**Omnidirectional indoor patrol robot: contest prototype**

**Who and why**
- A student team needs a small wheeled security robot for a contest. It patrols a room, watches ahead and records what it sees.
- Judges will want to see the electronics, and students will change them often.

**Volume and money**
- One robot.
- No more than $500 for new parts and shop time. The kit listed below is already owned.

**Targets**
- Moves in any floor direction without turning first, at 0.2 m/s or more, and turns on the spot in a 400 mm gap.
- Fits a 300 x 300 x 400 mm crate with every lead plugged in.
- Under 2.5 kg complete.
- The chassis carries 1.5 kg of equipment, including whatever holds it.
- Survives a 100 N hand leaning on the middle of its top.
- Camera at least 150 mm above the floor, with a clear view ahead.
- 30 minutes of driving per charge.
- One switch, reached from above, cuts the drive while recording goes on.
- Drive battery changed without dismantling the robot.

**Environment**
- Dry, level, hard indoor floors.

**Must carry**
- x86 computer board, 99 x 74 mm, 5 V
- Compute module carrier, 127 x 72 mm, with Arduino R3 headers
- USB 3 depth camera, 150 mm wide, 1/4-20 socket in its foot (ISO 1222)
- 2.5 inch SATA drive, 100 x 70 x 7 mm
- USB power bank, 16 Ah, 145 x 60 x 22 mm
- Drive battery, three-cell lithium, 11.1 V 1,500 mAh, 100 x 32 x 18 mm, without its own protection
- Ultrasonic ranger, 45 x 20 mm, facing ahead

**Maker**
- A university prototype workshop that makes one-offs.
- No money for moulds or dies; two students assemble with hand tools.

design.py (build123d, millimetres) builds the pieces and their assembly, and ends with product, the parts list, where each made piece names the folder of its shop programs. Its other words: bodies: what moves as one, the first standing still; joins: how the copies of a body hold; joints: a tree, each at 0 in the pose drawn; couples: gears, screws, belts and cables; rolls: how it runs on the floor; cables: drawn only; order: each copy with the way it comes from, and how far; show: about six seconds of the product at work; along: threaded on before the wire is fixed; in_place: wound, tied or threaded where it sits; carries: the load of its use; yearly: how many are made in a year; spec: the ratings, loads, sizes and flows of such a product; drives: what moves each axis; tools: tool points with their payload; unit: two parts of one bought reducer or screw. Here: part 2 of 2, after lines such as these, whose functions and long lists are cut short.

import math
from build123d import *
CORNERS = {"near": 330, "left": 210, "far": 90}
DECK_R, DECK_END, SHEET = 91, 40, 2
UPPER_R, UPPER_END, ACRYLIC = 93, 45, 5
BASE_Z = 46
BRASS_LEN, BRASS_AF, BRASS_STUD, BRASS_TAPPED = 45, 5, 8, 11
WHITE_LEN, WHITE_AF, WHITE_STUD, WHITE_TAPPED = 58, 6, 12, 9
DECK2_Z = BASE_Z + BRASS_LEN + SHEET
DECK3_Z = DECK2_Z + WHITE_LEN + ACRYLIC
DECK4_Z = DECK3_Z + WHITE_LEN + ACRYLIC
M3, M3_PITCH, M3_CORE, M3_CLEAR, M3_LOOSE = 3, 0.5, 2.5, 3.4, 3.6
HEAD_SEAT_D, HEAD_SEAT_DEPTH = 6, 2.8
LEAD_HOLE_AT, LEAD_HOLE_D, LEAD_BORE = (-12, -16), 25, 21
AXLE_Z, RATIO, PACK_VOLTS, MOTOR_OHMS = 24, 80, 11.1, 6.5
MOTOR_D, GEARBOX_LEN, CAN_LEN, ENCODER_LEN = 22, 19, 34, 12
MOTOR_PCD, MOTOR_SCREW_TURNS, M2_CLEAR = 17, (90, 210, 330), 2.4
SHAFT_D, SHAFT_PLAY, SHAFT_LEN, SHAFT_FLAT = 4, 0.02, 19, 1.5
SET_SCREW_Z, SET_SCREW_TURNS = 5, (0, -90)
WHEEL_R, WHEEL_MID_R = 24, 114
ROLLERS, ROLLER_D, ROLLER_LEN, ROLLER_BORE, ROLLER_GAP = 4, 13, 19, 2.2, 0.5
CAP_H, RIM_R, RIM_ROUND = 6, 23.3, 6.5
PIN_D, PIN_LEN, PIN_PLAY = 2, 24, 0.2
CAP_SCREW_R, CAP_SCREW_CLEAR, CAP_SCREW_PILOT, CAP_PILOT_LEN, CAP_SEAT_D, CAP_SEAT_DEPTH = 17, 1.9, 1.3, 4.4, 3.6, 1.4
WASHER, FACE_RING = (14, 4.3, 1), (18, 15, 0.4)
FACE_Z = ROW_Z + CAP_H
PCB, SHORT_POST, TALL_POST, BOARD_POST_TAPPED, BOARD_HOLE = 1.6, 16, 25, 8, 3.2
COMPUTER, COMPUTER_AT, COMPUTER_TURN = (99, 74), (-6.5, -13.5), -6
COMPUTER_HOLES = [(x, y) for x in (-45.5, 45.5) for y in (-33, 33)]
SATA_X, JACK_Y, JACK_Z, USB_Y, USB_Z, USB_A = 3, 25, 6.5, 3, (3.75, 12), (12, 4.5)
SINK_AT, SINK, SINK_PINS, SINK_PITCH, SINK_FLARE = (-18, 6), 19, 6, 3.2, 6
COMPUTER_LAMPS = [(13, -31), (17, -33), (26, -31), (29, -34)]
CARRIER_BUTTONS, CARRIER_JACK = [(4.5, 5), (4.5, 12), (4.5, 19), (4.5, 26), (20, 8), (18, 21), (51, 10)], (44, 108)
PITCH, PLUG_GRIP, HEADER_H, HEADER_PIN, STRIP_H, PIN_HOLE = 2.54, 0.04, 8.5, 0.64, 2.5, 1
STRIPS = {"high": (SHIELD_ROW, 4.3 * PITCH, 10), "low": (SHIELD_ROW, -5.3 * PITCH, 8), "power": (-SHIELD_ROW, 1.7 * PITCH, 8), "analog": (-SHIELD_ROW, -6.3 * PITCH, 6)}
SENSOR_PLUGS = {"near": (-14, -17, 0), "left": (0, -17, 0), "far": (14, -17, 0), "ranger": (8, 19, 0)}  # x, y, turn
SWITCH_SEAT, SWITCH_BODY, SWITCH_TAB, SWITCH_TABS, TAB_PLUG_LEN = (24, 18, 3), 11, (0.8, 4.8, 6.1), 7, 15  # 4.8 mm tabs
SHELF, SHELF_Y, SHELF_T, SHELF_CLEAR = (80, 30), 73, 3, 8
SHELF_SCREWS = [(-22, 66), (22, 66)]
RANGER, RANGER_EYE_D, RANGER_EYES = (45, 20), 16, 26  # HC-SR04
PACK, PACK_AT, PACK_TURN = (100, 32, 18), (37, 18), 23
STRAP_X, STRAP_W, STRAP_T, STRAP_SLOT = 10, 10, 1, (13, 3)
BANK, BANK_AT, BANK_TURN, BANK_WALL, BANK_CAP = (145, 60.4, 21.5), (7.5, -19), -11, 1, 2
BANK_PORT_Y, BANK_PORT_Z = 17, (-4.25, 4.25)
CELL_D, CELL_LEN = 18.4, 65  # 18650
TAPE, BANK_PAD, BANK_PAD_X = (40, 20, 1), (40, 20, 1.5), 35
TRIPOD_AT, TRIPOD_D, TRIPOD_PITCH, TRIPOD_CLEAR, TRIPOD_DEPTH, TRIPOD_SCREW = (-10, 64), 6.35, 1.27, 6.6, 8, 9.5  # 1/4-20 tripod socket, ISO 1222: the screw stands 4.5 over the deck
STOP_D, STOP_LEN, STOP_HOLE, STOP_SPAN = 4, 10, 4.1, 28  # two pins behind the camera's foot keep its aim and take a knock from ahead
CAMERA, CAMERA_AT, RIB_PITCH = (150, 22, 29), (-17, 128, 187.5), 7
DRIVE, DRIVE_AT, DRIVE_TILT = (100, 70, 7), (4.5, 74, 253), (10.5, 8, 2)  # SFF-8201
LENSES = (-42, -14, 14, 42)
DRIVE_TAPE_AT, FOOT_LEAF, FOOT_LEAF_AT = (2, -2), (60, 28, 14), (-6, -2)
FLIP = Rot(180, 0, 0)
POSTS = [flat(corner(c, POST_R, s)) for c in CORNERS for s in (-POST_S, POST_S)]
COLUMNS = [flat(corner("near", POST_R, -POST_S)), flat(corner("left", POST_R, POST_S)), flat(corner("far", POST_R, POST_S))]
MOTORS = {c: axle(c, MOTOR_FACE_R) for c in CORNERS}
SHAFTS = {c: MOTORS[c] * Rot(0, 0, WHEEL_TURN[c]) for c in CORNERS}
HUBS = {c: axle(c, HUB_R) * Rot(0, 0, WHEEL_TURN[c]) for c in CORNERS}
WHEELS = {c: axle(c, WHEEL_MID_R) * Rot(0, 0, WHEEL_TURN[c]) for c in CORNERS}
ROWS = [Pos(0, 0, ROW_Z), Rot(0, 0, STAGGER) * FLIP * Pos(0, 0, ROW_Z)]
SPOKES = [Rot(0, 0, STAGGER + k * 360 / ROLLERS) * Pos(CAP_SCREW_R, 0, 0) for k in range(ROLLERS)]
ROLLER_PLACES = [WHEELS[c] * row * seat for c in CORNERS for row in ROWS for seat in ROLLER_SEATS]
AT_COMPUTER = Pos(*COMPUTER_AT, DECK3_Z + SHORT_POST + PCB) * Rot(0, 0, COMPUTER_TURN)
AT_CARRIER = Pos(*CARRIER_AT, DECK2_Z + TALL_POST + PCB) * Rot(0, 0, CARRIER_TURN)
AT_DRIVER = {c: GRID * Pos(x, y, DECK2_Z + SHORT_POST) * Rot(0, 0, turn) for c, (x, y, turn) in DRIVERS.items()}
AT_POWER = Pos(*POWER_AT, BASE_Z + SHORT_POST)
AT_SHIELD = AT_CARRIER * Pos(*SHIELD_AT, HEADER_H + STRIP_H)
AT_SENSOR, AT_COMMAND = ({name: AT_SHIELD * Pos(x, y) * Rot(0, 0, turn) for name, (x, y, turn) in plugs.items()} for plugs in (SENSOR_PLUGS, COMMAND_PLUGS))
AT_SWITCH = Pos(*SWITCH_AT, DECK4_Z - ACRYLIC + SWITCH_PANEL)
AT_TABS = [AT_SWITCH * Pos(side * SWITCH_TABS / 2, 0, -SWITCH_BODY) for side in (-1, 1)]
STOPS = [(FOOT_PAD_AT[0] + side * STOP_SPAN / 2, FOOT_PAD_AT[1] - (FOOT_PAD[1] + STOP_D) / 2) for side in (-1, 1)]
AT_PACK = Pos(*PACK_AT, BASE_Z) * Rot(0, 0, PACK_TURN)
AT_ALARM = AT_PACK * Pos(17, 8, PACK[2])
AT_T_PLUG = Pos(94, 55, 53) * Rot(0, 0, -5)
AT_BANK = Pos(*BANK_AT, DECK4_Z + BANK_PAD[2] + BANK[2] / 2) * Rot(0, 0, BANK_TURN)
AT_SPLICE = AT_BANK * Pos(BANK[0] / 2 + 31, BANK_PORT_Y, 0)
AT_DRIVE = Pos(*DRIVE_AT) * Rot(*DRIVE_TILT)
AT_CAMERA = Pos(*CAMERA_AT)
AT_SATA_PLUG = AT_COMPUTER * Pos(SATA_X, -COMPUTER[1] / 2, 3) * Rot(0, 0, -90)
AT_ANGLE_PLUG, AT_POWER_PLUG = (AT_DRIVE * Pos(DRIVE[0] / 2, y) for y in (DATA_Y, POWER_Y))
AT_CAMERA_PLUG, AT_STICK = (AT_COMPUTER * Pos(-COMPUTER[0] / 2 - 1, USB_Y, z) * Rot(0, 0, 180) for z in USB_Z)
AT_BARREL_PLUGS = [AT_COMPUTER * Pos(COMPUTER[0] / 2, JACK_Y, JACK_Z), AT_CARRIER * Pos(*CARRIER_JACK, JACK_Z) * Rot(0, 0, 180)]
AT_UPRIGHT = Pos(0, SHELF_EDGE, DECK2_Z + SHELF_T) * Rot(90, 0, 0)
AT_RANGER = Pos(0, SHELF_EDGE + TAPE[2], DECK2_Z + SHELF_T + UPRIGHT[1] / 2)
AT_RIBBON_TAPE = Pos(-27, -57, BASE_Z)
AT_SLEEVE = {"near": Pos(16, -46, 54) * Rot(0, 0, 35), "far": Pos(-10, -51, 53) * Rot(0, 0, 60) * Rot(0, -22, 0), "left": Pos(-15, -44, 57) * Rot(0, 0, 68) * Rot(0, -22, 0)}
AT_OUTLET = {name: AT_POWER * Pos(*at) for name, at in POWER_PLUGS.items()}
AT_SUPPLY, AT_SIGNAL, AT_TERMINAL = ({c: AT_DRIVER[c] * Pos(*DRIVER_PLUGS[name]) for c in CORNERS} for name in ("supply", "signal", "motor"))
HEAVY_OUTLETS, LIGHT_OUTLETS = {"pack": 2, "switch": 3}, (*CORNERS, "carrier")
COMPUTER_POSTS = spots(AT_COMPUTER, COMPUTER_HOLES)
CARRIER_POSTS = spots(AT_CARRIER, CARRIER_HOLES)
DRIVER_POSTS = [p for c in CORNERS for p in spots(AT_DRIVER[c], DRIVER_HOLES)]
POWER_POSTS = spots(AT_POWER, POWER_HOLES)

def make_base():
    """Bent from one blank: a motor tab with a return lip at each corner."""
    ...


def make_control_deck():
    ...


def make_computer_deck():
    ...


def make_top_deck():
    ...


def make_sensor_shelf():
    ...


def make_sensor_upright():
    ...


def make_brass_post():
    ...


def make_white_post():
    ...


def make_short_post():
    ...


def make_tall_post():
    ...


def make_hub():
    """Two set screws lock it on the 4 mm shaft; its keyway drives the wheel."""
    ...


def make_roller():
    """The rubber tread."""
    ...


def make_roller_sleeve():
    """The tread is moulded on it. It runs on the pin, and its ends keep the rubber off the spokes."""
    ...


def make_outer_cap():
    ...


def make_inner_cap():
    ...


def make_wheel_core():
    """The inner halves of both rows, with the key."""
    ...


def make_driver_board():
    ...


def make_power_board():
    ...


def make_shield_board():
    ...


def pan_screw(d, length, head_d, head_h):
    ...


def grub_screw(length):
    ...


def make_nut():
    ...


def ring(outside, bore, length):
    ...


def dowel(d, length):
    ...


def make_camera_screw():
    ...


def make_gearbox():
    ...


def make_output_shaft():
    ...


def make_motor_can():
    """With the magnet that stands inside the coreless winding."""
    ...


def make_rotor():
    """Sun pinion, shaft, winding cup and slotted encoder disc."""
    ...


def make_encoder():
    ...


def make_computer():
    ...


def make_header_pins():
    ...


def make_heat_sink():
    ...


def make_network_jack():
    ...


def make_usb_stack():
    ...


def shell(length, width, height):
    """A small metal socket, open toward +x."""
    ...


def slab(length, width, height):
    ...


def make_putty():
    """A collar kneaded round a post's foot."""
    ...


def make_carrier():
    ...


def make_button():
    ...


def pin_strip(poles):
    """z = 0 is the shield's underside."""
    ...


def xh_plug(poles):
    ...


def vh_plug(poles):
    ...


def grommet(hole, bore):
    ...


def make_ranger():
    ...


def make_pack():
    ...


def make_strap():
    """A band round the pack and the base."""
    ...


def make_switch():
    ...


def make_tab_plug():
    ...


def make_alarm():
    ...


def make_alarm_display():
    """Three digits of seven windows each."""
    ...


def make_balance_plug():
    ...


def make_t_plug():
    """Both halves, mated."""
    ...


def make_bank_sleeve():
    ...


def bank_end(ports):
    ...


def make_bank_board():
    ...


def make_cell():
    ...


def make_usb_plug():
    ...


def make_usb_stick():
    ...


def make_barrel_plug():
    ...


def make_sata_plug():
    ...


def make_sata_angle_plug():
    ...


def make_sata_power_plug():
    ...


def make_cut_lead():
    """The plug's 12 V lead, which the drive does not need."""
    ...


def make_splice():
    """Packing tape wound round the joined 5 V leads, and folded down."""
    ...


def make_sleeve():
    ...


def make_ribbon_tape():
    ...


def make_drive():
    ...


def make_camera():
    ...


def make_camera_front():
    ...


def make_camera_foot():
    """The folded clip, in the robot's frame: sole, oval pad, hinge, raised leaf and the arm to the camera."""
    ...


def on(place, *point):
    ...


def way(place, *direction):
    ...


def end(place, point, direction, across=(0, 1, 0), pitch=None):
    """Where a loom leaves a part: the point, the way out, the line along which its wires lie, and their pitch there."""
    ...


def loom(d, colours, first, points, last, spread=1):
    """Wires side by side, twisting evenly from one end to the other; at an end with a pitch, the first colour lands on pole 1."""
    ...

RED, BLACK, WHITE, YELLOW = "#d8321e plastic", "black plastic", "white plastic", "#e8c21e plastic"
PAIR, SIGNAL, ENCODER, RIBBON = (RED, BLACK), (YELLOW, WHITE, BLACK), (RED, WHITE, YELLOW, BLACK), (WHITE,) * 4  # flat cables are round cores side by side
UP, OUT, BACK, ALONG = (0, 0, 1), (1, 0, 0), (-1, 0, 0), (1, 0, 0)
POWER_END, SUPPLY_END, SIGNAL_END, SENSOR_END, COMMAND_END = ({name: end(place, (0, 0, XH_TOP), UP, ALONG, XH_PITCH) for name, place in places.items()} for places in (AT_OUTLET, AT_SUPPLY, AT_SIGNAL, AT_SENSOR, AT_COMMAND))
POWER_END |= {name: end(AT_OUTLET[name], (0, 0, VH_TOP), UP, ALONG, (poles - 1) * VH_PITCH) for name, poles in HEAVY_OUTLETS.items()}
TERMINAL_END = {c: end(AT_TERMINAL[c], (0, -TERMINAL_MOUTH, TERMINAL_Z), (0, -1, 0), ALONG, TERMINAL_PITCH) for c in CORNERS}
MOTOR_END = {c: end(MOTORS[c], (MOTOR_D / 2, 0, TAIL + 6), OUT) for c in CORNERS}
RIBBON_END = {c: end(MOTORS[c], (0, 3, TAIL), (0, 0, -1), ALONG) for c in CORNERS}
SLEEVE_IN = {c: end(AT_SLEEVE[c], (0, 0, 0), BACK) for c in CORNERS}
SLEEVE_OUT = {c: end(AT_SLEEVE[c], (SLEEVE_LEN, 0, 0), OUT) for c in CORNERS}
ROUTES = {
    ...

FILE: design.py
    "far motor": [(-25, 36, 25), (-28, 52, 28), (-17, 67, 36), (-10, 73, 47), (-6, 76, 61), (-3, 75, 80), (0, 71, 94), (5, 62, 105), (15, 44, 113)],
    "near ribbon": [(9, -4, 30), (11, -5, 41), (29, -15, 38), (49, -23, 36), (60, -32, 42), (62, -42, 51), (56, -52, 55), (45, -59, 54), (11, -59, 48), (-27, -57, 48), (-44, -58, 48), (-62, -61, 48), (-72, -65, 55), (-66, -67, 66), (-50, -65, 66), (-39, -61, 61), (-27, -57, 56), (-6, -56, 55), (6, -52, 54)],
    "left ribbon": [(0, -2, 25), (-5, -4, 41), (-28, -10, 39), (-61, -13, 29), (-67, -26, 42), (-60, -33, 50), (-52, -36, 52), (-45, -38, 52), (-32, -42, 49), (-21, -48, 52)],
    "far ribbon": [(0, 10, 30), (1, 12, 41), (0, 32, 40), (2, 53, 37), (5, 71, 39), (5, 72, 54), (0, 57, 59), (-7, 42, 56), (-18, 21, 52), (-19, -1, 50), (-11, -19, 48), (1, -30, 48), (7, -42, 48), (2, -54, 49), (-27, -58, 50), (-43, -58, 51), (-64, -63, 51), (-65, -66, 64), (-50, -63, 64), (-39, -59, 57), (-31, -58, 54), (-19, -57, 52)],
    "near encoder": [(48, -27, 59), (57, -30, 73), (58, -37, 87), (54, -47, 101), (45, -60, 109), (30, -73, 109), (11, -79, 112), (-14, -75, 118), (-34, -62, 124), (-36, -54, 137), (-28, -33, 141), (-27, -17, 148)],
    "left encoder": [(-6, -12, 75), (-8, -10, 89), (-2, -17, 102), (12, -30, 107), (22, -44, 107), (22, -62, 107), (5, -71, 111), (-10, -70, 123), (-19, -61, 132), (-18, -44, 140), (-9, -24, 144), (-13, -10, 148)],
    "far encoder": [(3, -19, 71), (-6, -15, 87), (-8, -24, 98), (-5, -36, 102), (3, -54, 102), (8, -63, 108), (16, -66, 125), (18, -49, 140), (8, -18, 144), (0, -2, 148)],
    "near signal": [(-10, 30, 148), (11, 41, 141), (36, 33, 137)],
    "left signal": [(-49, 7, 148), (-58, -1, 142), (-54, -13, 130)],
    "far signal": [(-2, 17, 148), (20, 24, 146), (44, 10, 144), (51, -10, 134)],
    "ranger": [(-33, 37, 149), (-33, 54, 141), (-14, 64, 143), (2, 62, 143), (8, 71, 141), (4, 87, 138)],
}

# Rails. 11.1 V, 1.8 A running and 5.4 A at most: pack, T plug, power board. There it passes a 5 A resettable fuse, the motor switch on the top deck
# (the stop: it cuts drives and carrier), and a cut-off that opens under 9.9 V, as the pack has none of its own; a diode returns what the motors feed back.
# Four like outlets follow, each behind a resettable fuse that has tripped by the plugs' 3 A: one for each wheel's driver board, one for the carrier (0.3 A).
# A driver is a MOSFET bridge; a fuse in its motor's lead holds the rated 0.5 A, and opens within seconds of a stall. Red is pole 1 of each plug.
# The shield on the carrier's Arduino headers shares out 5 V (80 mA) and ground on keyed plugs. Over it the carrier reads each encoder (ribbon and jumpers)
# and the ranger, and sends each driver a direction line, a pulse-width line and ground. The motors have no brakes: with no pulses the bridges short them.
# 5 V, 3.6 A at most and 3 A drawn: both outlets of the power bank, joined in the splice, feed the computer and the solid-state drive;
# the computer feeds the camera over USB 3, and reaches the compute module by its wireless stick.
cables = [
    *loom(2.4, (RED,) * 3, end(AT_SATA_PLUG, (17, 0, 0), OUT), ROUTES["sata"], end(AT_ANGLE_PLUG, (13, 0, 5), UP)),
    *[wire for z in BANK_PORT_Z for wire in loom(3.5, [BLACK], end(AT_BANK, (BANK[0] / 2 + 30, BANK_PORT_Y, z), OUT), [], end(AT_SPLICE, (0, 0, z), BACK))],
    *loom(3.2, [BLACK], end(AT_SPLICE, (25.5, 0, -5), (0.8, 0, -0.6)), ROUTES["computer supply"], end(AT_BARREL_PLUGS[0], (31, 0, 0), OUT)),
    *loom(2, PAIR, end(AT_SPLICE, (2, 2, 7), (-0.6, 0.48, 0.64), (0.62, 0.78, 0)), ROUTES["drive supply"], end(AT_POWER_PLUG, (15, 0, -3), OUT, UP)),
    *loom(2, [BLACK], end(AT_SPLICE, (3, 5, 0), (-0.6, 0.8, 0), UP), ROUTES["drive ground"], end(AT_POWER_PLUG, (15, -7, -3), OUT)),
    *loom(3.5, [BLACK], end(AT_CAMERA_PLUG, (30, 0, 0), OUT), ROUTES["camera"], end(AT_CAMERA, (-22, -CAMERA[1], 3), (0, -1, 0), UP)),
    *loom(3, PAIR, end(AT_PACK, (PACK[0] / 2 - 2, -10, 8), OUT, (0, 0, -1)), ROUTES["pack"], end(AT_T_PLUG, (8, 0, 0), OUT, UP)),
    *loom(2.6, PAIR, end(AT_T_PLUG, (-8, 0, 0), BACK), ROUTES["main"], POWER_END["pack"]),
    *loom(1.2, (RED, BLACK, BLACK, BLACK), end(AT_PACK, (PACK[0] / 2 - 2, 6, 10), OUT), ROUTES["balance"], end(AT_ALARM, (34, -5, 3.5), OUT)),
    *loom(2.2, (RED, RED), POWER_END["switch"], ROUTES["switch"], end(AT_SWITCH, (0, 0, -SWITCH_BODY - TAB_PLUG_LEN), (0, 0, -1), ALONG, SWITCH_TABS)),
    *loom(1.8, PAIR, POWER_END["carrier"], ROUTES["carrier supply"], end(AT_BARREL_PLUGS[1], (31, 0, 0), OUT)),
    *loom(1.6, ENCODER, SENSOR_END["ranger"], ROUTES["ranger"], end(AT_RANGER, (0, PITCH / 2, RANGER[1] / 2 + 8), UP, ALONG, PITCH), 1.4),  # soldered to the ranger's pins
    *[wire for c in CORNERS for wire in (
        *loom(1.8, PAIR, POWER_END[c], ROUTES[f"{c} supply"], SUPPLY_END[c]),
        *loom(2.2, PAIR, MOTOR_END[c], ROUTES[f"{c} motor"], TERMINAL_END[c]),
        *loom(1.6, RIBBON, RIBBON_END[c], ROUTES[f"{c} ribbon"], SLEEVE_IN[c]),
        *loom(1.6, ENCODER, SLEEVE_OUT[c], ROUTES[f"{c} encoder"], SENSOR_END[c], 1.4),
        *loom(1.6, SIGNAL, COMMAND_END[c], ROUTES[f"{c} signal"], SIGNAL_END[c], 1.4))],
]


# ---- Product
def copies(name, first, count=1):
    return [f"{name}-{k}" for k in range(first, first + count)]


def put(names, come=UP, travel=30, **more):
    return {"put": [names] if isinstance(names, str) else names, "from": tuple(come), "travel": travel, **more}


def bought(name, finish, material, grams, **more):
    return {"bought": name, "finish": finish, "material": material, "grams": grams, **more}


def made(name, material, finish, **more):
    return {name: {"folder": name.lower().replace(" ", "_"), "material": material, "finish": finish, **more}}


def thread(male, d, pitch, start, stop):
    return {"male": male, "d": d, "pitch": pitch, "from": start, "to": stop}


def m3(male, z0, z1):
    return thread(male, M3, M3_PITCH, (0, 0, z0), (0, 0, z1))


def drive_steps(n, c):
    out = way(MOTORS[c], *UP)
    motor = [f"{name}-{n}" for name in ("Gearbox", "Motor can", "Encoder", "Rotor", "Output shaft")] + copies("Gearbox bush", 2 * n - 1, 2)
    wheel = [f"{name}-{n}" for name in ("Wheel core", "Outer cap", "Inner cap")] + [copy for name in ("Roller", "Roller sleeve", "Roller pin", "Cap screw") for copy in copies(name, 8 * n - 7, 8)]
    return [
        {"put": motor, "path": [tuple(out * -30), (0, 0, -40)]},
        put(copies("Motor screw", 3 * n - 2, 3), out),
        put(f"Hub-{n}", out),
        *[put(f"Set screw-{2 * n - 1 + k}", way(HUBS[c] * Rot(0, 0, turn), *OUT), 8) for k, turn in enumerate(SET_SCREW_TURNS)],
        put(wheel, out, 40), put(f"Wheel washer-{n}", out), put(f"Wheel screw-{n}", out)]


def patrol(x):
    """Wheels and rollers after x mm sideways; each roller bears for an eighth of the way."""
    move = {"roll": x}
    for n, c in NUMBERED[:2]:
        angle = math.radians(CORNERS[c])
        move[f"{c} wheel"] = round(math.degrees(x * math.sin(angle) / WHEEL_R))
        for k in range(8 * n - 7, 8 * n + 1):
            move[f"roller {k}"] = round(math.degrees(x * math.cos(angle) / (ROLLERS * ROLLER_D))) * (-1 if (k - 1) % 8 < ROLLERS else 1)
    return move


NUMBERED = list(enumerate(CORNERS, 1))
DOWN = (0, 0, -1)
ALUMINIUM, WHITE_SHEET, GREY, DARK, STEEL = "aluminium 5052-H32", "#f2efe6 plastic", "#7d7d78 plastic", "#2b2b28 plastic", "stainless steel"
GEARMOTOR = "coreless DC motor 12 V 6 W, 22 x 65, with planetary gearbox 80:1 and two-channel optical encoder"
OMNIWHEEL = "double-row omniwheel 48 x 25.5 for 2 kg, nylon body, rubber rollers, keyed 12 mm bore"
SBC = "x86 single-board computer 99 x 74, 5 V 10 W"
MODULE = "compute module on its 127 x 72 carrier board, 7 to 15 V 3 W"
POWER_BANK = "USB power bank 16 Ah, 5 V 3.6 A, with protection circuit and thermistor"
DEPTH_CAMERA = "USB 3 depth camera with folding foot, 5 V 2.5 W"
ALARM = "lithium cell voltage alarm, 1 to 8 cells"
COMPUTER_PARTS = ["Computer-1", "Heat sink-1", "Network jack-1", "USB stack-1", "Card slot-1", "Video socket-1", "Header pins-1", *copies("Blue lamp", 1, len(COMPUTER_LAMPS))]
CARRIER_PARTS = ["Carrier board-1", "Compute module-1", "Carrier card slot-1", "Green lamp-1", *copies("Button", 1, len(CARRIER_BUTTONS))]
STRIP_PARTS = ["Pin strip 10-1", "Pin strip 8-1", "Pin strip 8-2", "Pin strip 6-1"]
BANK_INSIDE = [*copies("Bank cell", 1, 5), "Bank board-1", "Bank front-1"]
CAMERA_PARTS = ["Camera-1", "Camera front-1", "Camera foot-1", *copies("Camera lens", 1, len(LENSES))]

product = {
    "name": "Stacked-deck omniwheel robot",
    "yearly": 1,  # a contest prototype
    "pieces": {
        **made("Base", ALUMINIUM, "aluminium"),
        **made("Control deck", ALUMINIUM, "aluminium"),
        **made("Computer deck", "acrylic", WHITE_SHEET),
        **made("Top deck", "acrylic", WHITE_SHEET),
        **made("Sensor shelf", "acrylic", WHITE_SHEET),
        **made("Sensor upright", "acrylic", WHITE_SHEET),
        **made("Hub", "aluminium 6061-T6", "aluminium"),
        **made("Driver board", "FR4", "#14452c plastic"),
        **made("Power board", "FR4", "#14452c plastic"),
        **made("Shield board", "FR4", "#14452c plastic"),
        "Brass post": bought("brass hexagon stand-off M3 x 45, male-female", "brass", "brass", 8, threads=[m3(True, 0, -BRASS_STUD), m3(False, BRASS_LEN, BRASS_LEN - BRASS_TAPPED)]),
        "White post": bought("nylon hexagon stand-off M3 x 58, male-female", WHITE_SHEET, "PA6", 2, threads=[m3(True, 0, -WHITE_STUD), m3(False, WHITE_LEN, WHITE_LEN - WHITE_TAPPED)]),
        "Short post": bought("nylon hexagon stand-off M3 x 16, tapped through", WHITE_SHEET, "PA6", 0.45, threads=[m3(False, SHORT_POST, 0)]),
        "Tall post": bought("nylon hexagon stand-off M3 x 25, female-female", WHITE_SHEET, "PA6", 0.75, threads=[m3(False, 0, BOARD_POST_TAPPED), m3(False, TALL_POST, TALL_POST - BOARD_POST_TAPPED)]),
        "Wheel core": bought(OMNIWHEEL, GREY, "PA6", 8.7),
        "Outer cap": bought(OMNIWHEEL, GREY, "PA6", 4.5),
        "Inner cap": bought(OMNIWHEEL, GREY, "PA6", 4.1),
        "Roller": bought(OMNIWHEEL, "black rubber", "rubber NR", 2),
        "Roller sleeve": bought(OMNIWHEEL, DARK, "PA6", 0.35),
        "Roller pin": bought(OMNIWHEEL, STEEL, "steel", 0.6),
        "Cap screw": bought(OMNIWHEEL, "zinc steel", "steel", 0.2, threads=[thread(True, 1.6, -0.64, (0, 0, 0), (0, 0, -8))]),
        "Nut": {"bought": "ISO10511 M3"},
        "Shelf screw": {"bought": "ISO7045 M3x10"},
        "Top screw": {"bought": "ISO7045 M3x10", "material": "PA6", "finish": WHITE_SHEET},
        "Screw": {"bought": "ISO7045 M3x8"},
        "Long screw": {"bought": "ISO7045 M3x12"},
        "Nylon screw": {"bought": "ISO7045 M3x8", "material": "PA6", "finish": WHITE_SHEET},
        "Motor screw": {"bought": "ISO7045 M2x6"},
        "Set screw": {"bought": "ISO4026 M3x4"},
        "Wheel screw": {"bought": "ISO7045 M4x12"},
        "Camera stop": {"bought": "ISO2338 4x10"},
        "Camera screw": bought("knurled camera thumb screw 1/4-20 x 9.5", STEEL, "steel", 12, threads=[thread(True, TRIPOD_D, TRIPOD_PITCH, (0, 0, 0), (0, 0, -TRIPOD_SCREW))]),
        "Wheel washer": bought("wide washer 4.3 x 14 x 1", "zinc steel", "steel", 1.1),
        "Gearbox": bought(GEARMOTOR, "blackened steel", "steel", 26, threads=[thread(False, 2, 0.4, on(Rot(0, 0, turn), MOTOR_PCD / 2, 0, 0), on(Rot(0, 0, turn), MOTOR_PCD / 2, 0, -5.5)) for turn in MOTOR_SCREW_TURNS]),
        "Gearbox bush": bought(GEARMOTOR, "bronze", "sintered bronze", 0.3),
        "Output shaft": bought(GEARMOTOR, STEEL, "steel", 16),
        "Motor can": bought(GEARMOTOR, STEEL, "steel", 48),
        "Rotor": bought(GEARMOTOR, "copper", "copper", 8),
        "Encoder": bought(GEARMOTOR, BLACK, "PA6", 3),
        "Motor switch": bought("snap-in rocker switch 19 x 13, 12 V DC 10 A", BLACK, "PA6", 4),
        "Tab plug": bought("insulated receptacle for a 4.8 mm tab, 12 V DC 10 A", RED, "PA6", 0.6),
        "Deck grommet": bought("rubber grommet for a 25 mm hole in 2 mm sheet", "black rubber", "NBR", 1.3),
        "Battery plug": bought("JST VH plug, 2 poles, 12 V DC 10 A", WHITE, "PA6", 0.6),
        "Switch plug": bought("JST VH plug, 3 poles, 12 V DC 10 A", WHITE, "PA6", 0.8),  # its middle pole is empty, so that swapped with the battery plug neither closes a circuit
        "Supply plug": bought("JST XH plug, 2 poles, 12 V DC 3 A", WHITE, "PA6", 0.25),
        "Signal plug": bought("JST XH plug, 3 poles, 5 V DC", WHITE, "PA6", 0.35),
        "Drive pack": bought("lithium-polymer hobby pack 11.1 V 1500 mAh with balance lead", "#f06a14 plastic", "PVC", 125),  # it is charged off the robot
        "Pack strap": bought("hook-and-loop strap 10 mm", "black fabric", "fabric", 1),
        "Cell alarm": bought(ALARM, "#b9a58c plastic", "PVC", 7),
        "Alarm display": bought(ALARM, "#e0452c plastic", "PC", 2),
        "Balance plug": bought("JST XH plug, 4 poles", WHITE, "PA6", 0.5),
        "T plug": bought("T connector pair, 12 V DC 50 A", "#8c2a1c plastic", "PA6", 4),
        "Ribbon tape": bought("insulating tape, wound round the cables", BLACK, "PVC", 0.5),
        "Splice sleeve": bought("heat-shrink sleeve on a soldered cable splice", BLACK, "PVC", 1),
        "Taped splice": bought("soldered cable splice, 5 V DC, wound with tape", "#8a4a22 plastic", "PP", 4),
        "Carrier board": bought(MODULE, "#12382c plastic", "FR4", 50),
        "Compute module": bought(MODULE, STEEL, "FR4", 6),
        "Carrier card slot": bought(MODULE, STEEL, "steel", 0.5),
        "Green lamp": bought(MODULE, "#3cf03c plastic", "PC", 0.01),
        "Button": bought(MODULE, "#cfc6a8 paint", "steel", 0.2),
        "Jumper plug": bought("JST XH plug, 4 poles, 5 V DC", WHITE, "PA6", 0.45),
        **{f"Pin strip {poles}": bought(f"pin header 1 x {poles}, 2.54 mm", BLACK, "brass", poles * 0.06) for poles in (6, 8, 10)},
        "Ultrasonic ranger": bought("ultrasonic ranger HC-SR04, 5 V 15 mA", "aluminium", "FR4", 9),
        "Computer": bought(SBC, "#23222b plastic", "FR4", 48),
        "Heat sink": bought(SBC, "aluminium", "aluminium", 4),
        "Network jack": bought(SBC, STEEL, "steel", 6),
        "USB stack": bought(SBC, STEEL, "steel", 5),
        "Card slot": bought(SBC, STEEL, "steel", 0.5),
        "Video socket": bought(SBC, STEEL, "steel", 0.4),
        "Header pins": bought(SBC, "brass", "brass", 0.12),
        "Blue lamp": bought(SBC, "#3c64ff plastic", "PC", 0.01),
        "Putty": bought("epoxy putty", "#3f6e1e plastic", "resin", 0.3),
        "SATA plug": bought("SATA data plug, straight", BLACK, "PVC", 3),
        "SATA angle plug": bought("SATA data plug, angled", BLACK, "PVC", 3),
        "SATA power plug": bought("SATA power plug, 5 V DC 1.5 A", BLACK, "PA6", 4),
        "Cut lead": bought("SATA power plug, 5 V DC 1.5 A", YELLOW, "PVC", 0.1),
        "Barrel plug": bought("barrel plug 5.5 x 2.1, 12 V DC 3 A", BLACK, "PVC", 5),
        "USB plug": bought("USB A plug, 5 V DC 2.1 A", BLACK, "PVC", 6),
        "Wireless stick": bought("USB wireless network stick", "#e6e0d0 plastic", "ABS", 5),
        "Bank sleeve": bought(POWER_BANK, "#cfc8b8 paint", "aluminium", 58),
        "Bank front": bought(POWER_BANK, "#e3ddd2 plastic", "PC", 5),
        "Bank back": bought(POWER_BANK, "#e3ddd2 plastic", "PC", 5),
        "Bank board": bought(POWER_BANK, "#14452c plastic", "FR4", 37),
        "Bank cell": bought(POWER_BANK, "#d9a0c8 plastic", "steel", 49),
        "Foam tape": bought("removable double-sided foam tape 40 x 20 x 1", "#d8d8d8 plastic", "foam", 0.3),
        "Bank pad": bought("self-adhesive hook-and-loop pad 40 x 20, low profile, both halves", "black fabric", "fabric", 0.6),
        "Camera": bought(DEPTH_CAMERA, "#161616 plastic", "ABS", 95),
        "Camera front": bought(DEPTH_CAMERA, "#6c6c70 plastic", "PC", 12),
        "Camera lens": bought(DEPTH_CAMERA, "#101828 plastic", "glass", 0.3),
        "Camera foot": bought(DEPTH_CAMERA, "#161616 plastic", "ABS", 70, threads=[thread(False, TRIPOD_D, TRIPOD_PITCH, (*TRIPOD_AT, DECK4_Z), (*TRIPOD_AT, DECK4_Z + TRIPOD_DEPTH))]),
        "Solid-state drive": bought("2.5 inch SATA solid-state drive, 5 V 2 W", DARK, "ABS", 58),
    },
    "bodies": {
        "frame": ["Base-1"],
        **{f"{c} wheel": [f"{name}-{n}" for name in ("Output shaft", "Hub", "Wheel core", "Outer cap", "Inner cap", "Wheel washer", "Wheel screw")]
           + copies("Set screw", 2 * n - 1, 2) + copies("Roller pin", 8 * n - 7, 8) + copies("Cap screw", 8 * n - 7, 8) for n, c in NUMBERED},
        **{f"{c} rotor": [f"Rotor-{n}"] for n, c in NUMBERED},
        **{f"roller {k}": [f"Roller-{k}", f"Roller sleeve-{k}"] for k in range(1, len(ROLLER_PLACES) + 1)},
    },
    "joins": [
        ["Motor switch-1", "Top deck-1", "snap"], ["Deck grommet-1", "Control deck-1", "snap"],
        ["Pack strap-1", "Drive pack-1", "tie"], ["Pack strap-1", "Base-1", "tie"],
        ["Cell alarm-1", "Drive pack-1", "glue"],  # a strip of tape, which peels off
        ["Alarm display-1", "Cell alarm-1", "solder"],
        *[[screw, f"Hub-{n}", "glue"] for n, c in NUMBERED for screw in (f"Wheel screw-{n}", *copies("Set screw", 2 * n - 1, 2))],  # medium thread lock
        *[[screw, f"Gearbox-{n}", "glue"] for n, c in NUMBERED for screw in copies("Motor screw", 3 * n - 2, 3)],  # medium thread lock
        ["Sensor upright-1", "Sensor shelf-1", "glue"],
        *[[part, parts[0], "glue" if part == "Heat sink-1" else "solder"] for parts in (COMPUTER_PARTS, CARRIER_PARTS) for part in parts[1:]],  # the compute module sits on a soldered connector
        *[[f"Putty-{k}", "Computer deck-1", "glue"] for k in range(1, 5)],
        *[[strip, "Shield board-1", "solder"] for strip in STRIP_PARTS],
        *[[pin, "Top deck-1", "glue"] for pin in copies("Camera stop", 1, len(STOPS))],
        *[[pad, other, "glue"] for pad in copies("Bank pad", 1, 2) for other in ("Top deck-1", "Bank sleeve-1")],  # the halves part, and the bank lifts off
        *[[f"Foam tape-{k}", other, "glue"] for k, pair in enumerate([("Camera foot-1", "Solid-state drive-1"), ("Sensor upright-1", "Ultrasonic ranger-1")], 1) for other in pair],
        # Plugs hold by their contact springs and pull out by hand; those on the power, driver and shield boards latch in sockets that come with the boards
        ["Balance plug-1", "Cell alarm-1", "press"], *[[strip, "Carrier board-1", "press"] for strip in STRIP_PARTS], *[[plug, "Motor switch-1", "press"] for plug in copies("Tab plug", 1, 2)],
        ["SATA plug-1", "Computer-1", "press"], ["Barrel plug-1", "Computer-1", "press"], ["Barrel plug-2", "Carrier board-1", "press"],
        ["USB plug-1", "Bank board-1", "press"], ["USB plug-2", "Bank board-1", "press"], ["USB plug-3", "USB stack-1", "press"], ["Wireless stick-1", "USB stack-1", "press"],
        ["SATA angle plug-1", "Solid-state drive-1", "press"], ["SATA power plug-1", "Solid-state drive-1", "press"], ["Cut lead-1", "SATA power plug-1", "crimp"],
    ],
    "joints": [
        *[{"name": f"{c} {part}", "type": "hinge", "on": "frame", "moves": f"{c} {part}", "at": on(MOTORS[c], 0, 0, z), "axis": tuple(way(MOTORS[c], *UP))} for c in CORNERS for part, z in (("wheel", 0), ("rotor", -GEARBOX_LEN))],
        *[{"name": f"roller {k}", "type": "hinge", "on": f"{list(CORNERS)[(k - 1) // (2 * ROLLERS)]} wheel", "moves": f"roller {k}", "at": tuple(place.position), "axis": tuple(way(place, *UP))} for k, place in enumerate(ROLLER_PLACES, 1)],
    ],
    "couples": [{"follows": f"{c} rotor", "drive": f"{c} wheel", "ratio": RATIO, "between": [f"Rotor-{n}", f"Output shaft-{n}"], "unit": True} for n, c in NUMBERED],
    # 11.9 mN m an ampere, 80:1 at 65%: 0.5 A running, 1.7 A stalled; 120 rpm unloaded at 12 V, 111 on the pack
    "drives": [{"joint": f"{c} wheel", "by": [f"Motor can-{n}", f"Rotor-{n}"], "rated": 0.28, "peak": 1.0, "speed": round(720 * PACK_VOLTS / 12), "brake": False} for n, c in NUMBERED],
    # The chassis's rating for what stands on its second deck. The upper decks, bolted on by the three white posts, are that load; there is no cargo tray
    "tools": [{"on": "Control deck-1", "at": (0, 0, DECK2_Z), "payload_kg": 1.5}],
    "carries": [{"on": ["Control deck-1"], "newtons": 15}],
    "cables": cables,
    "order": [
        {"put": ["Base-1"]},
        put(copies("Brass post", 1, 6)), *[{"put": [f"Nut-{k}"], "path": [(0, 0, -6), (-x / 6, -y / 6, 0), (0, 0, -40)]} for k, (x, y) in enumerate(POSTS, 1)],
        put(copies("Short post", 1, 2)), put(copies("Screw", 4, 2), DOWN, 12), put("Power board-1"), put(copies("Screw", 16, 2)),
        put(["Battery plug-1", "Switch plug-1", *copies("Supply plug", 1, 3)], UP, 15),
        *[step for n, c in NUMBERED for step in drive_steps(n, c)],
        {"put": copies("Splice sleeve", 1, 3), "in_place": "threaded"}, {"put": ["Ribbon tape-1"], "in_place": "wound"},
        {"group": "control deck", "steps": [
            {"put": ["Control deck-1"]}, put("Deck grommet-1"),
            put("Sensor shelf-1"), put(copies("Shelf screw", 1, 2)), put(copies("Nut", 7, 2), DOWN),
            put("Sensor upright-1"), put("Foam tape-2", (0, 1, 0)), put("Ultrasonic ranger-1", (0, 1, 0)),
            put(copies("Short post", 3, 6) + copies("Tall post", 1, 4)), put(copies("Screw", 6, 10), DOWN),
            put(copies("Driver board", 1, 3)), put(copies("Screw", 18, 6))]},
        # The carrier's lead is passed down through the far opening by its small plug; its barrel plug lies loose on the deck
        put("Supply plug-4", UP, 15),
        # The free ends of all other leads are drawn up through the openings and the grommet as the deck comes down, and are plugged in once it is fast
        put("@control deck", UP, 60), put(copies("Screw", 1, 3)),
        put(copies("Supply plug", 5, 3) + copies("Signal plug", 1, 3), UP, 15),
        put(CARRIER_PARTS), put(copies("Screw", 24, 4)), put("Barrel plug-2", way(AT_BARREL_PLUGS[1], *OUT), 10),
        {"group": "shield", "steps": [{"put": ["Shield board-1"]}, put(STRIP_PARTS, DOWN)]}, put("@shield"),
        put(copies("Jumper plug", 1, len(SENSOR_PLUGS)) + copies("Signal plug", 4, 3), UP, 15), put(copies("White post", 1, 3)),
        {"group": "computer deck", "steps": [
            {"put": ["Computer deck-1"]},
            put(copies("Short post", 9, 4)), put(copies("Long screw", 1, 4), DOWN),
            put(copies("Putty", 1, 4)),  # it is kneaded on soft and hardens there
            put(COMPUTER_PARTS), put(copies("Nylon screw", 1, 4))]},
        put("@computer deck", UP, 60), put(copies("White post", 4, 3)),  # the switch's leads come up through its hole
        put("SATA plug-1", way(AT_SATA_PLUG, *OUT)), put("Barrel plug-1", way(AT_BARREL_PLUGS[0], *OUT)), put(["USB plug-3", "Wireless stick-1"], way(AT_CAMERA_PLUG, *OUT)),
        {"group": "top deck", "steps": [{"put": ["Top deck-1"]}, put("Motor switch-1"), put(copies("Camera stop", 1, len(STOPS))), put(copies("Bank pad", 1, 2))]},
        put("@top deck", UP, 60), put(copies("Top screw", 1, 3)), put(copies("Tab plug", 1, 2), DOWN, 7),
        {"group": "power bank", "steps": [{"put": ["Bank sleeve-1"]}, *[put(name, way(AT_BANK, *OUT), BANK[0]) for name in BANK_INSIDE], put("Bank back-1", way(AT_BANK, *BACK))]},  # it is bought whole
        put("@power bank"), put(CAMERA_PARTS, UP, 70), put("Camera screw-1", DOWN, 12), put("Foam tape-1"), put("Solid-state drive-1"),
        put(["SATA angle plug-1", "SATA power plug-1", "Cut lead-1"], way(AT_DRIVE, *OUT)), put(copies("USB plug", 1, 2), way(AT_BANK, *OUT)),
        {"put": ["Taped splice-1"], "in_place": "wound"},
        {"group": "pack", "steps": [{"put": ["Drive pack-1"]}, put(["Cell alarm-1", "Alarm display-1"]), put("Balance plug-1", way(AT_ALARM, *OUT))]},
        put("@pack", way(AT_PACK, *OUT), PACK[0]), {"put": ["Pack strap-1"], "in_place": "wound"}, put("T plug-1", OUT),
    ],
    # It patrols sideways, the camera facing ahead: the far wheel rolls along x, the other two turn at half its speed and run sideways on their rollers.
    # All three wheels drive, and it can travel any way and turn on the spot
    "rolls": {"along": OUT, "wheels": [["far wheel", *copies("Roller", 17, 8)]]},
    "show": [{"move": patrol(220), "seconds": 1.5}, {"move": patrol(-220), "seconds": 3}, {"move": patrol(0), "seconds": 1.5}],
    "spec": {
        "grams": 2000,  # an estimate: the sum of the chassis and of what it carries
        "volts": PACK_VOLTS,
        "loads": [{"on": "Top deck-1", "newtons": 100, "way": DOWN, "at": (0, 0, DECK4_Z)}],  # a hand leaning on it
    },
}

if __name__ == "__main__":
    hub, core, outer_cap, inner_cap, roller, pin = make_hub(), make_wheel_core(), make_outer_cap(), make_inner_cap(), make_roller(), dowel(PIN_D, PIN_LEN)
    brass_post, white_post, short_post, tall_post, driver = make_brass_post(), make_white_post(), make_short_post(), make_tall_post(), make_driver_board()
    gearbox, output, can, rotor, encoder, bush = make_gearbox(), make_output_shaft(), make_motor_can(), make_rotor(), make_encoder(), ring(5.5, SHAFT_D + SHAFT_PLAY, 3.5)
    screw, long_screw, nylon_screw = pan_screw(3, 8, 5.6, 2.4), pan_screw(3, 12, 5.6, 2.4), pan_screw(3, 8, 5.6, 2.4)
    motor_screw, cap_screw, wheel_screw = pan_screw(2, 6, 4, 1.6), pan_screw(1.6, 8, 3.2, 1.3), pan_screw(4, 12, 8, 3.1)
    shelf_screw, top_screw = pan_screw(3, 10, 5.6, 2.4), pan_screw(3, 10, 5.6, 2.4)
    set_screw, stop, nut, washer, roller_sleeve = grub_screw(4), dowel(STOP_D, STOP_LEN), make_nut(), ring(*WASHER), make_roller_sleeve()
    tape, putty, cell, sleeve, lens = slab(*TAPE), make_putty(), make_cell(), make_sleeve(), ring(10, 2, 1.5)
    usb_plug, barrel_plug, jumper_plug, lamp, button = make_usb_plug(), make_barrel_plug(), xh_plug(4), slab(2, 2, 1), make_button()
    tab_plug, supply_plug, signal_plug, bank_pad, strip = make_tab_plug(), xh_plug(2), xh_plug(3), slab(*BANK_PAD), pin_strip(8)
    edge = COMPUTER[0] / 2
    assembly = Compound(children=[
        Location() * make_base(),  # Base-1
        Pos(0, 0, DECK2_Z - SHEET) * make_control_deck(),  # Control deck-1
        Pos(0, 0, DECK3_Z - ACRYLIC) * make_computer_deck(),  # Computer deck-1
        Pos(0, 0, DECK4_Z - ACRYLIC) * make_top_deck(),  # Top deck-1
        *[Pos(x, y, BASE_Z) * brass_post for x, y in POSTS],  # Brass post
        *[Pos(x, y, z) * white_post for z in (DECK2_Z, DECK3_Z) for x, y in COLUMNS],  # White post
        *[Pos(x, y, z) * short_post for points, z in ((POWER_POSTS, BASE_Z), (DRIVER_POSTS, DECK2_Z), (COMPUTER_POSTS, DECK3_Z)) for x, y in points],  # Short post

        *[Pos(x, y, DECK2_Z) * tall_post for x, y in CARRIER_POSTS],  # Tall post
        *[Pos(x, y, z - SHEET) * FLIP * nut for points, z in ((POSTS, BASE_Z), (SHELF_SCREWS, DECK2_Z)) for x, y in points],  # Nut
        *[Pos(x, y, DECK2_Z) * screw for x, y in POSTS if (x, y) not in COLUMNS],  # Screw
        *[Pos(x, y, z - SHEET) * FLIP * screw for points, z in ((POWER_POSTS, BASE_Z), (DRIVER_POSTS + CARRIER_POSTS, DECK2_Z)) for x, y in points],  # Screw
        *[Pos(x, y, z + PCB) * screw for points, z in ((POWER_POSTS, BASE_Z + SHORT_POST), (DRIVER_POSTS, DECK2_Z + SHORT_POST), (CARRIER_POSTS, DECK2_Z + TALL_POST)) for x, y in points],  # Screw
        *[Pos(x, y, DECK2_Z + SHELF_T) * shelf_screw for x, y in SHELF_SCREWS],  # Shelf screw
        *[Pos(x, y, DECK3_Z - ACRYLIC) * FLIP * long_screw for x, y in COMPUTER_POSTS],  # Long screw
        *[AT_COMPUTER * Pos(x, y) * nylon_screw for x, y in COMPUTER_HOLES],  # Nylon screw
        *[Pos(x, y, DECK4_Z - HEAD_SEAT_DEPTH) * top_screw for x, y in COLUMNS],  # Top screw
        *[MOTORS[c] * gearbox for c in CORNERS],  # Gearbox
        *[MOTORS[c] * Pos(0, 0, z) * bush for c in CORNERS for z in (-7, -1.5)],  # Gearbox bush
        *[MOTORS[c] * can for c in CORNERS],  # Motor can
        *[MOTORS[c] * encoder for c in CORNERS],  # Encoder
        *[MOTORS[c] * rotor for c in CORNERS],  # Rotor
        *[SHAFTS[c] * output for c in CORNERS],  # Output shaft
        *[MOTORS[c] * Rot(0, 0, turn) * Pos(MOTOR_PCD / 2, 0, SHEET) * motor_screw for c in CORNERS for turn in MOTOR_SCREW_TURNS],  # Motor screw
        *[HUBS[c] * hub for c in CORNERS],  # Hub
        *[HUBS[c] * Rot(0, 0, turn) * Pos(4 + seat, 0, SET_SCREW_Z) * Rot(0, 90, 0) * set_screw for c in CORNERS for turn, seat in zip(SET_SCREW_TURNS, (SHAFT_FLAT, (SHAFT_D - SHAFT_PLAY) / 2))],  # Set screw
        *[WHEELS[c] * core for c in CORNERS],  # Wheel core
        *[WHEELS[c] * ROWS[0] * outer_cap for c in CORNERS],  # Outer cap
        *[WHEELS[c] * ROWS[1] * inner_cap for c in CORNERS],  # Inner cap
        *[place * roller for place in ROLLER_PLACES],  # Roller
        *[place * roller_sleeve for place in ROLLER_PLACES],  # Roller sleeve
        *[place * Pos(0, 0, -PIN_LEN / 2) * pin for place in ROLLER_PLACES],  # Roller pin
        *[WHEELS[c] * row * spoke * Pos(0, 0, CAP_H - CAP_SEAT_DEPTH) * cap_screw for c in CORNERS for row in ROWS for spoke in SPOKES],  # Cap screw
        *[WHEELS[c] * Pos(0, 0, FACE_Z) * washer for c in CORNERS],  # Wheel washer
        *[WHEELS[c] * Pos(0, 0, FACE_Z + WASHER[2]) * wheel_screw for c in CORNERS],  # Wheel screw
        AT_POWER * make_power_board(),  # Power board-1
        AT_SWITCH * make_switch(),  # Motor switch-1
        *[place * tab_plug for place in AT_TABS],  # Tab plug
        Pos(*LEAD_HOLE_AT, DECK2_Z) * grommet(LEAD_HOLE_D, LEAD_BORE),  # Deck grommet-1
        AT_OUTLET["pack"] * vh_plug(HEAVY_OUTLETS["pack"]),  # Battery plug-1
        AT_OUTLET["switch"] * vh_plug(HEAVY_OUTLETS["switch"]),  # Switch plug-1
        *[place * supply_plug for place in (*(AT_OUTLET[name] for name in LIGHT_OUTLETS), *AT_SUPPLY.values())],  # Supply plug
        *[places[c] * signal_plug for places in (AT_SIGNAL, AT_COMMAND) for c in CORNERS],  # Signal plug
        AT_PACK * make_pack(),  # Drive pack-1
        AT_PACK * Pos(STRAP_X, 0) * make_strap(),  # Pack strap-1
        AT_ALARM * make_alarm(),  # Cell alarm-1
        AT_ALARM * Pos(12, 0, 9) * make_alarm_display(),  # Alarm display-1
        AT_ALARM * make_balance_plug(),  # Balance plug-1
        AT_T_PLUG * make_t_plug(),  # T plug-1
        AT_RIBBON_TAPE * make_ribbon_tape(),  # Ribbon tape-1
        *[AT_SLEEVE[c] * sleeve for c in CORNERS],  # Splice sleeve
        *[AT_DRIVER[c] * driver for c in CORNERS],  # Driver board
        AT_CARRIER * make_carrier(),  # Carrier board-1
        AT_CARRIER * Pos(20, 52) * slab(25, 35.5, 4),  # Compute module-1
        AT_CARRIER * Pos(38, 9) * Rot(0, 0, -90) * shell(14, 14, 2),  # Carrier card slot-1
        AT_CARRIER * Pos(35, 40) * lamp,  # Green lamp-1
        *[AT_CARRIER * Pos(x, y) * button for x, y in CARRIER_BUTTONS],  # Button
        AT_SHIELD * make_shield_board(),  # Shield board-1
        AT_SHIELD * Pos(*STRIPS["high"][:2]) * pin_strip(10),  # Pin strip 10-1
        *[AT_SHIELD * Pos(*STRIPS[name][:2]) * strip for name in ("low", "power")],  # Pin strip 8
        AT_SHIELD * Pos(*STRIPS["analog"][:2]) * pin_strip(6),  # Pin strip 6-1
        *[place * jumper_plug for place in AT_SENSOR.values()],  # Jumper plug
        Pos(0, 0, DECK2_Z) * make_sensor_shelf(),  # Sensor shelf-1
        AT_UPRIGHT * make_sensor_upright(),  # Sensor upright-1
        AT_RANGER * make_ranger(),  # Ultrasonic ranger-1
        AT_COMPUTER * make_computer(),  # Computer-1
        AT_COMPUTER * Pos(*SINK_AT, 1.5) * make_heat_sink(),  # Heat sink-1
        AT_COMPUTER * Pos(edge, -3) * make_network_jack(),  # Network jack-1
        AT_COMPUTER * Pos(-edge - 1, USB_Y) * make_usb_stack(),  # USB stack-1
        AT_COMPUTER * Pos(-edge, -16) * Rot(0, 0, 180) * shell(14, 14, 2),  # Card slot-1
        AT_COMPUTER * Pos(edge, -22) * shell(8, 7, 3),  # Video socket-1
        AT_COMPUTER * Pos(15.5, -24, 2.5) * make_header_pins(),  # Header pins-1
        *[AT_COMPUTER * Pos(x, y) * lamp for x, y in COMPUTER_LAMPS],  # Blue lamp
        *[Pos(x, y, DECK3_Z) * putty for x, y in COMPUTER_POSTS],  # Putty
        AT_SATA_PLUG * make_sata_plug(),  # SATA plug-1
        *[place * barrel_plug for place in AT_BARREL_PLUGS],  # Barrel plug
        *[AT_BANK * Pos(BANK[0] / 2, BANK_PORT_Y, z) * usb_plug for z in BANK_PORT_Z],  # USB plug
        AT_CAMERA_PLUG * usb_plug,  # USB plug-3
        AT_STICK * make_usb_stick(),  # Wireless stick-1
        AT_BANK * make_bank_sleeve(),  # Bank sleeve-1
        AT_BANK * bank_end(True),  # Bank front-1
        AT_BANK * Rot(0, 0, 180) * bank_end(False),  # Bank back-1
        AT_BANK * make_bank_board(),  # Bank board-1
        *[AT_BANK * Pos(x, k * (CELL_D + 0.2)) * Rot(0, 90, 0) * cell for x, row in ((-70, (-1, 0, 1)), (-3, (-1, 0))) for k in row],  # Bank cell
        AT_SPLICE * make_splice(),  # Taped splice-1
        *[AT_BANK * Pos(side * BANK_PAD_X, 0, -BANK[2] / 2 - BANK_PAD[2]) * bank_pad for side in (-1, 1)],  # Bank pad
        AT_DRIVE * Pos(*DRIVE_TAPE_AT, -DRIVE[2] - TAPE[2]) * tape,  # Foam tape-1
        AT_RANGER * Rot(90, 0, 0) * tape,  # Foam tape-2
        AT_CAMERA * make_camera(),  # Camera-1
        AT_CAMERA * make_camera_front(),  # Camera front-1
        *[AT_CAMERA * Pos(x, 0) * Rot(-90, 0, 0) * lens for x in LENSES],  # Camera lens
        Location() * make_camera_foot(),  # Camera foot-1
        Pos(*TRIPOD_AT, DECK4_Z - ACRYLIC) * FLIP * make_camera_screw(),  # Camera screw-1
        *[Pos(x, y, DECK4_Z - ACRYLIC) * stop for x, y in STOPS],  # Camera stop
        AT_DRIVE * make_drive(),  # Solid-state drive-1
        AT_ANGLE_PLUG * make_sata_angle_plug(),  # SATA angle plug-1
        AT_POWER_PLUG * make_sata_power_plug(),  # SATA power plug-1
        AT_POWER_PLUG * make_cut_lead(),  # Cut lead-1
    ])
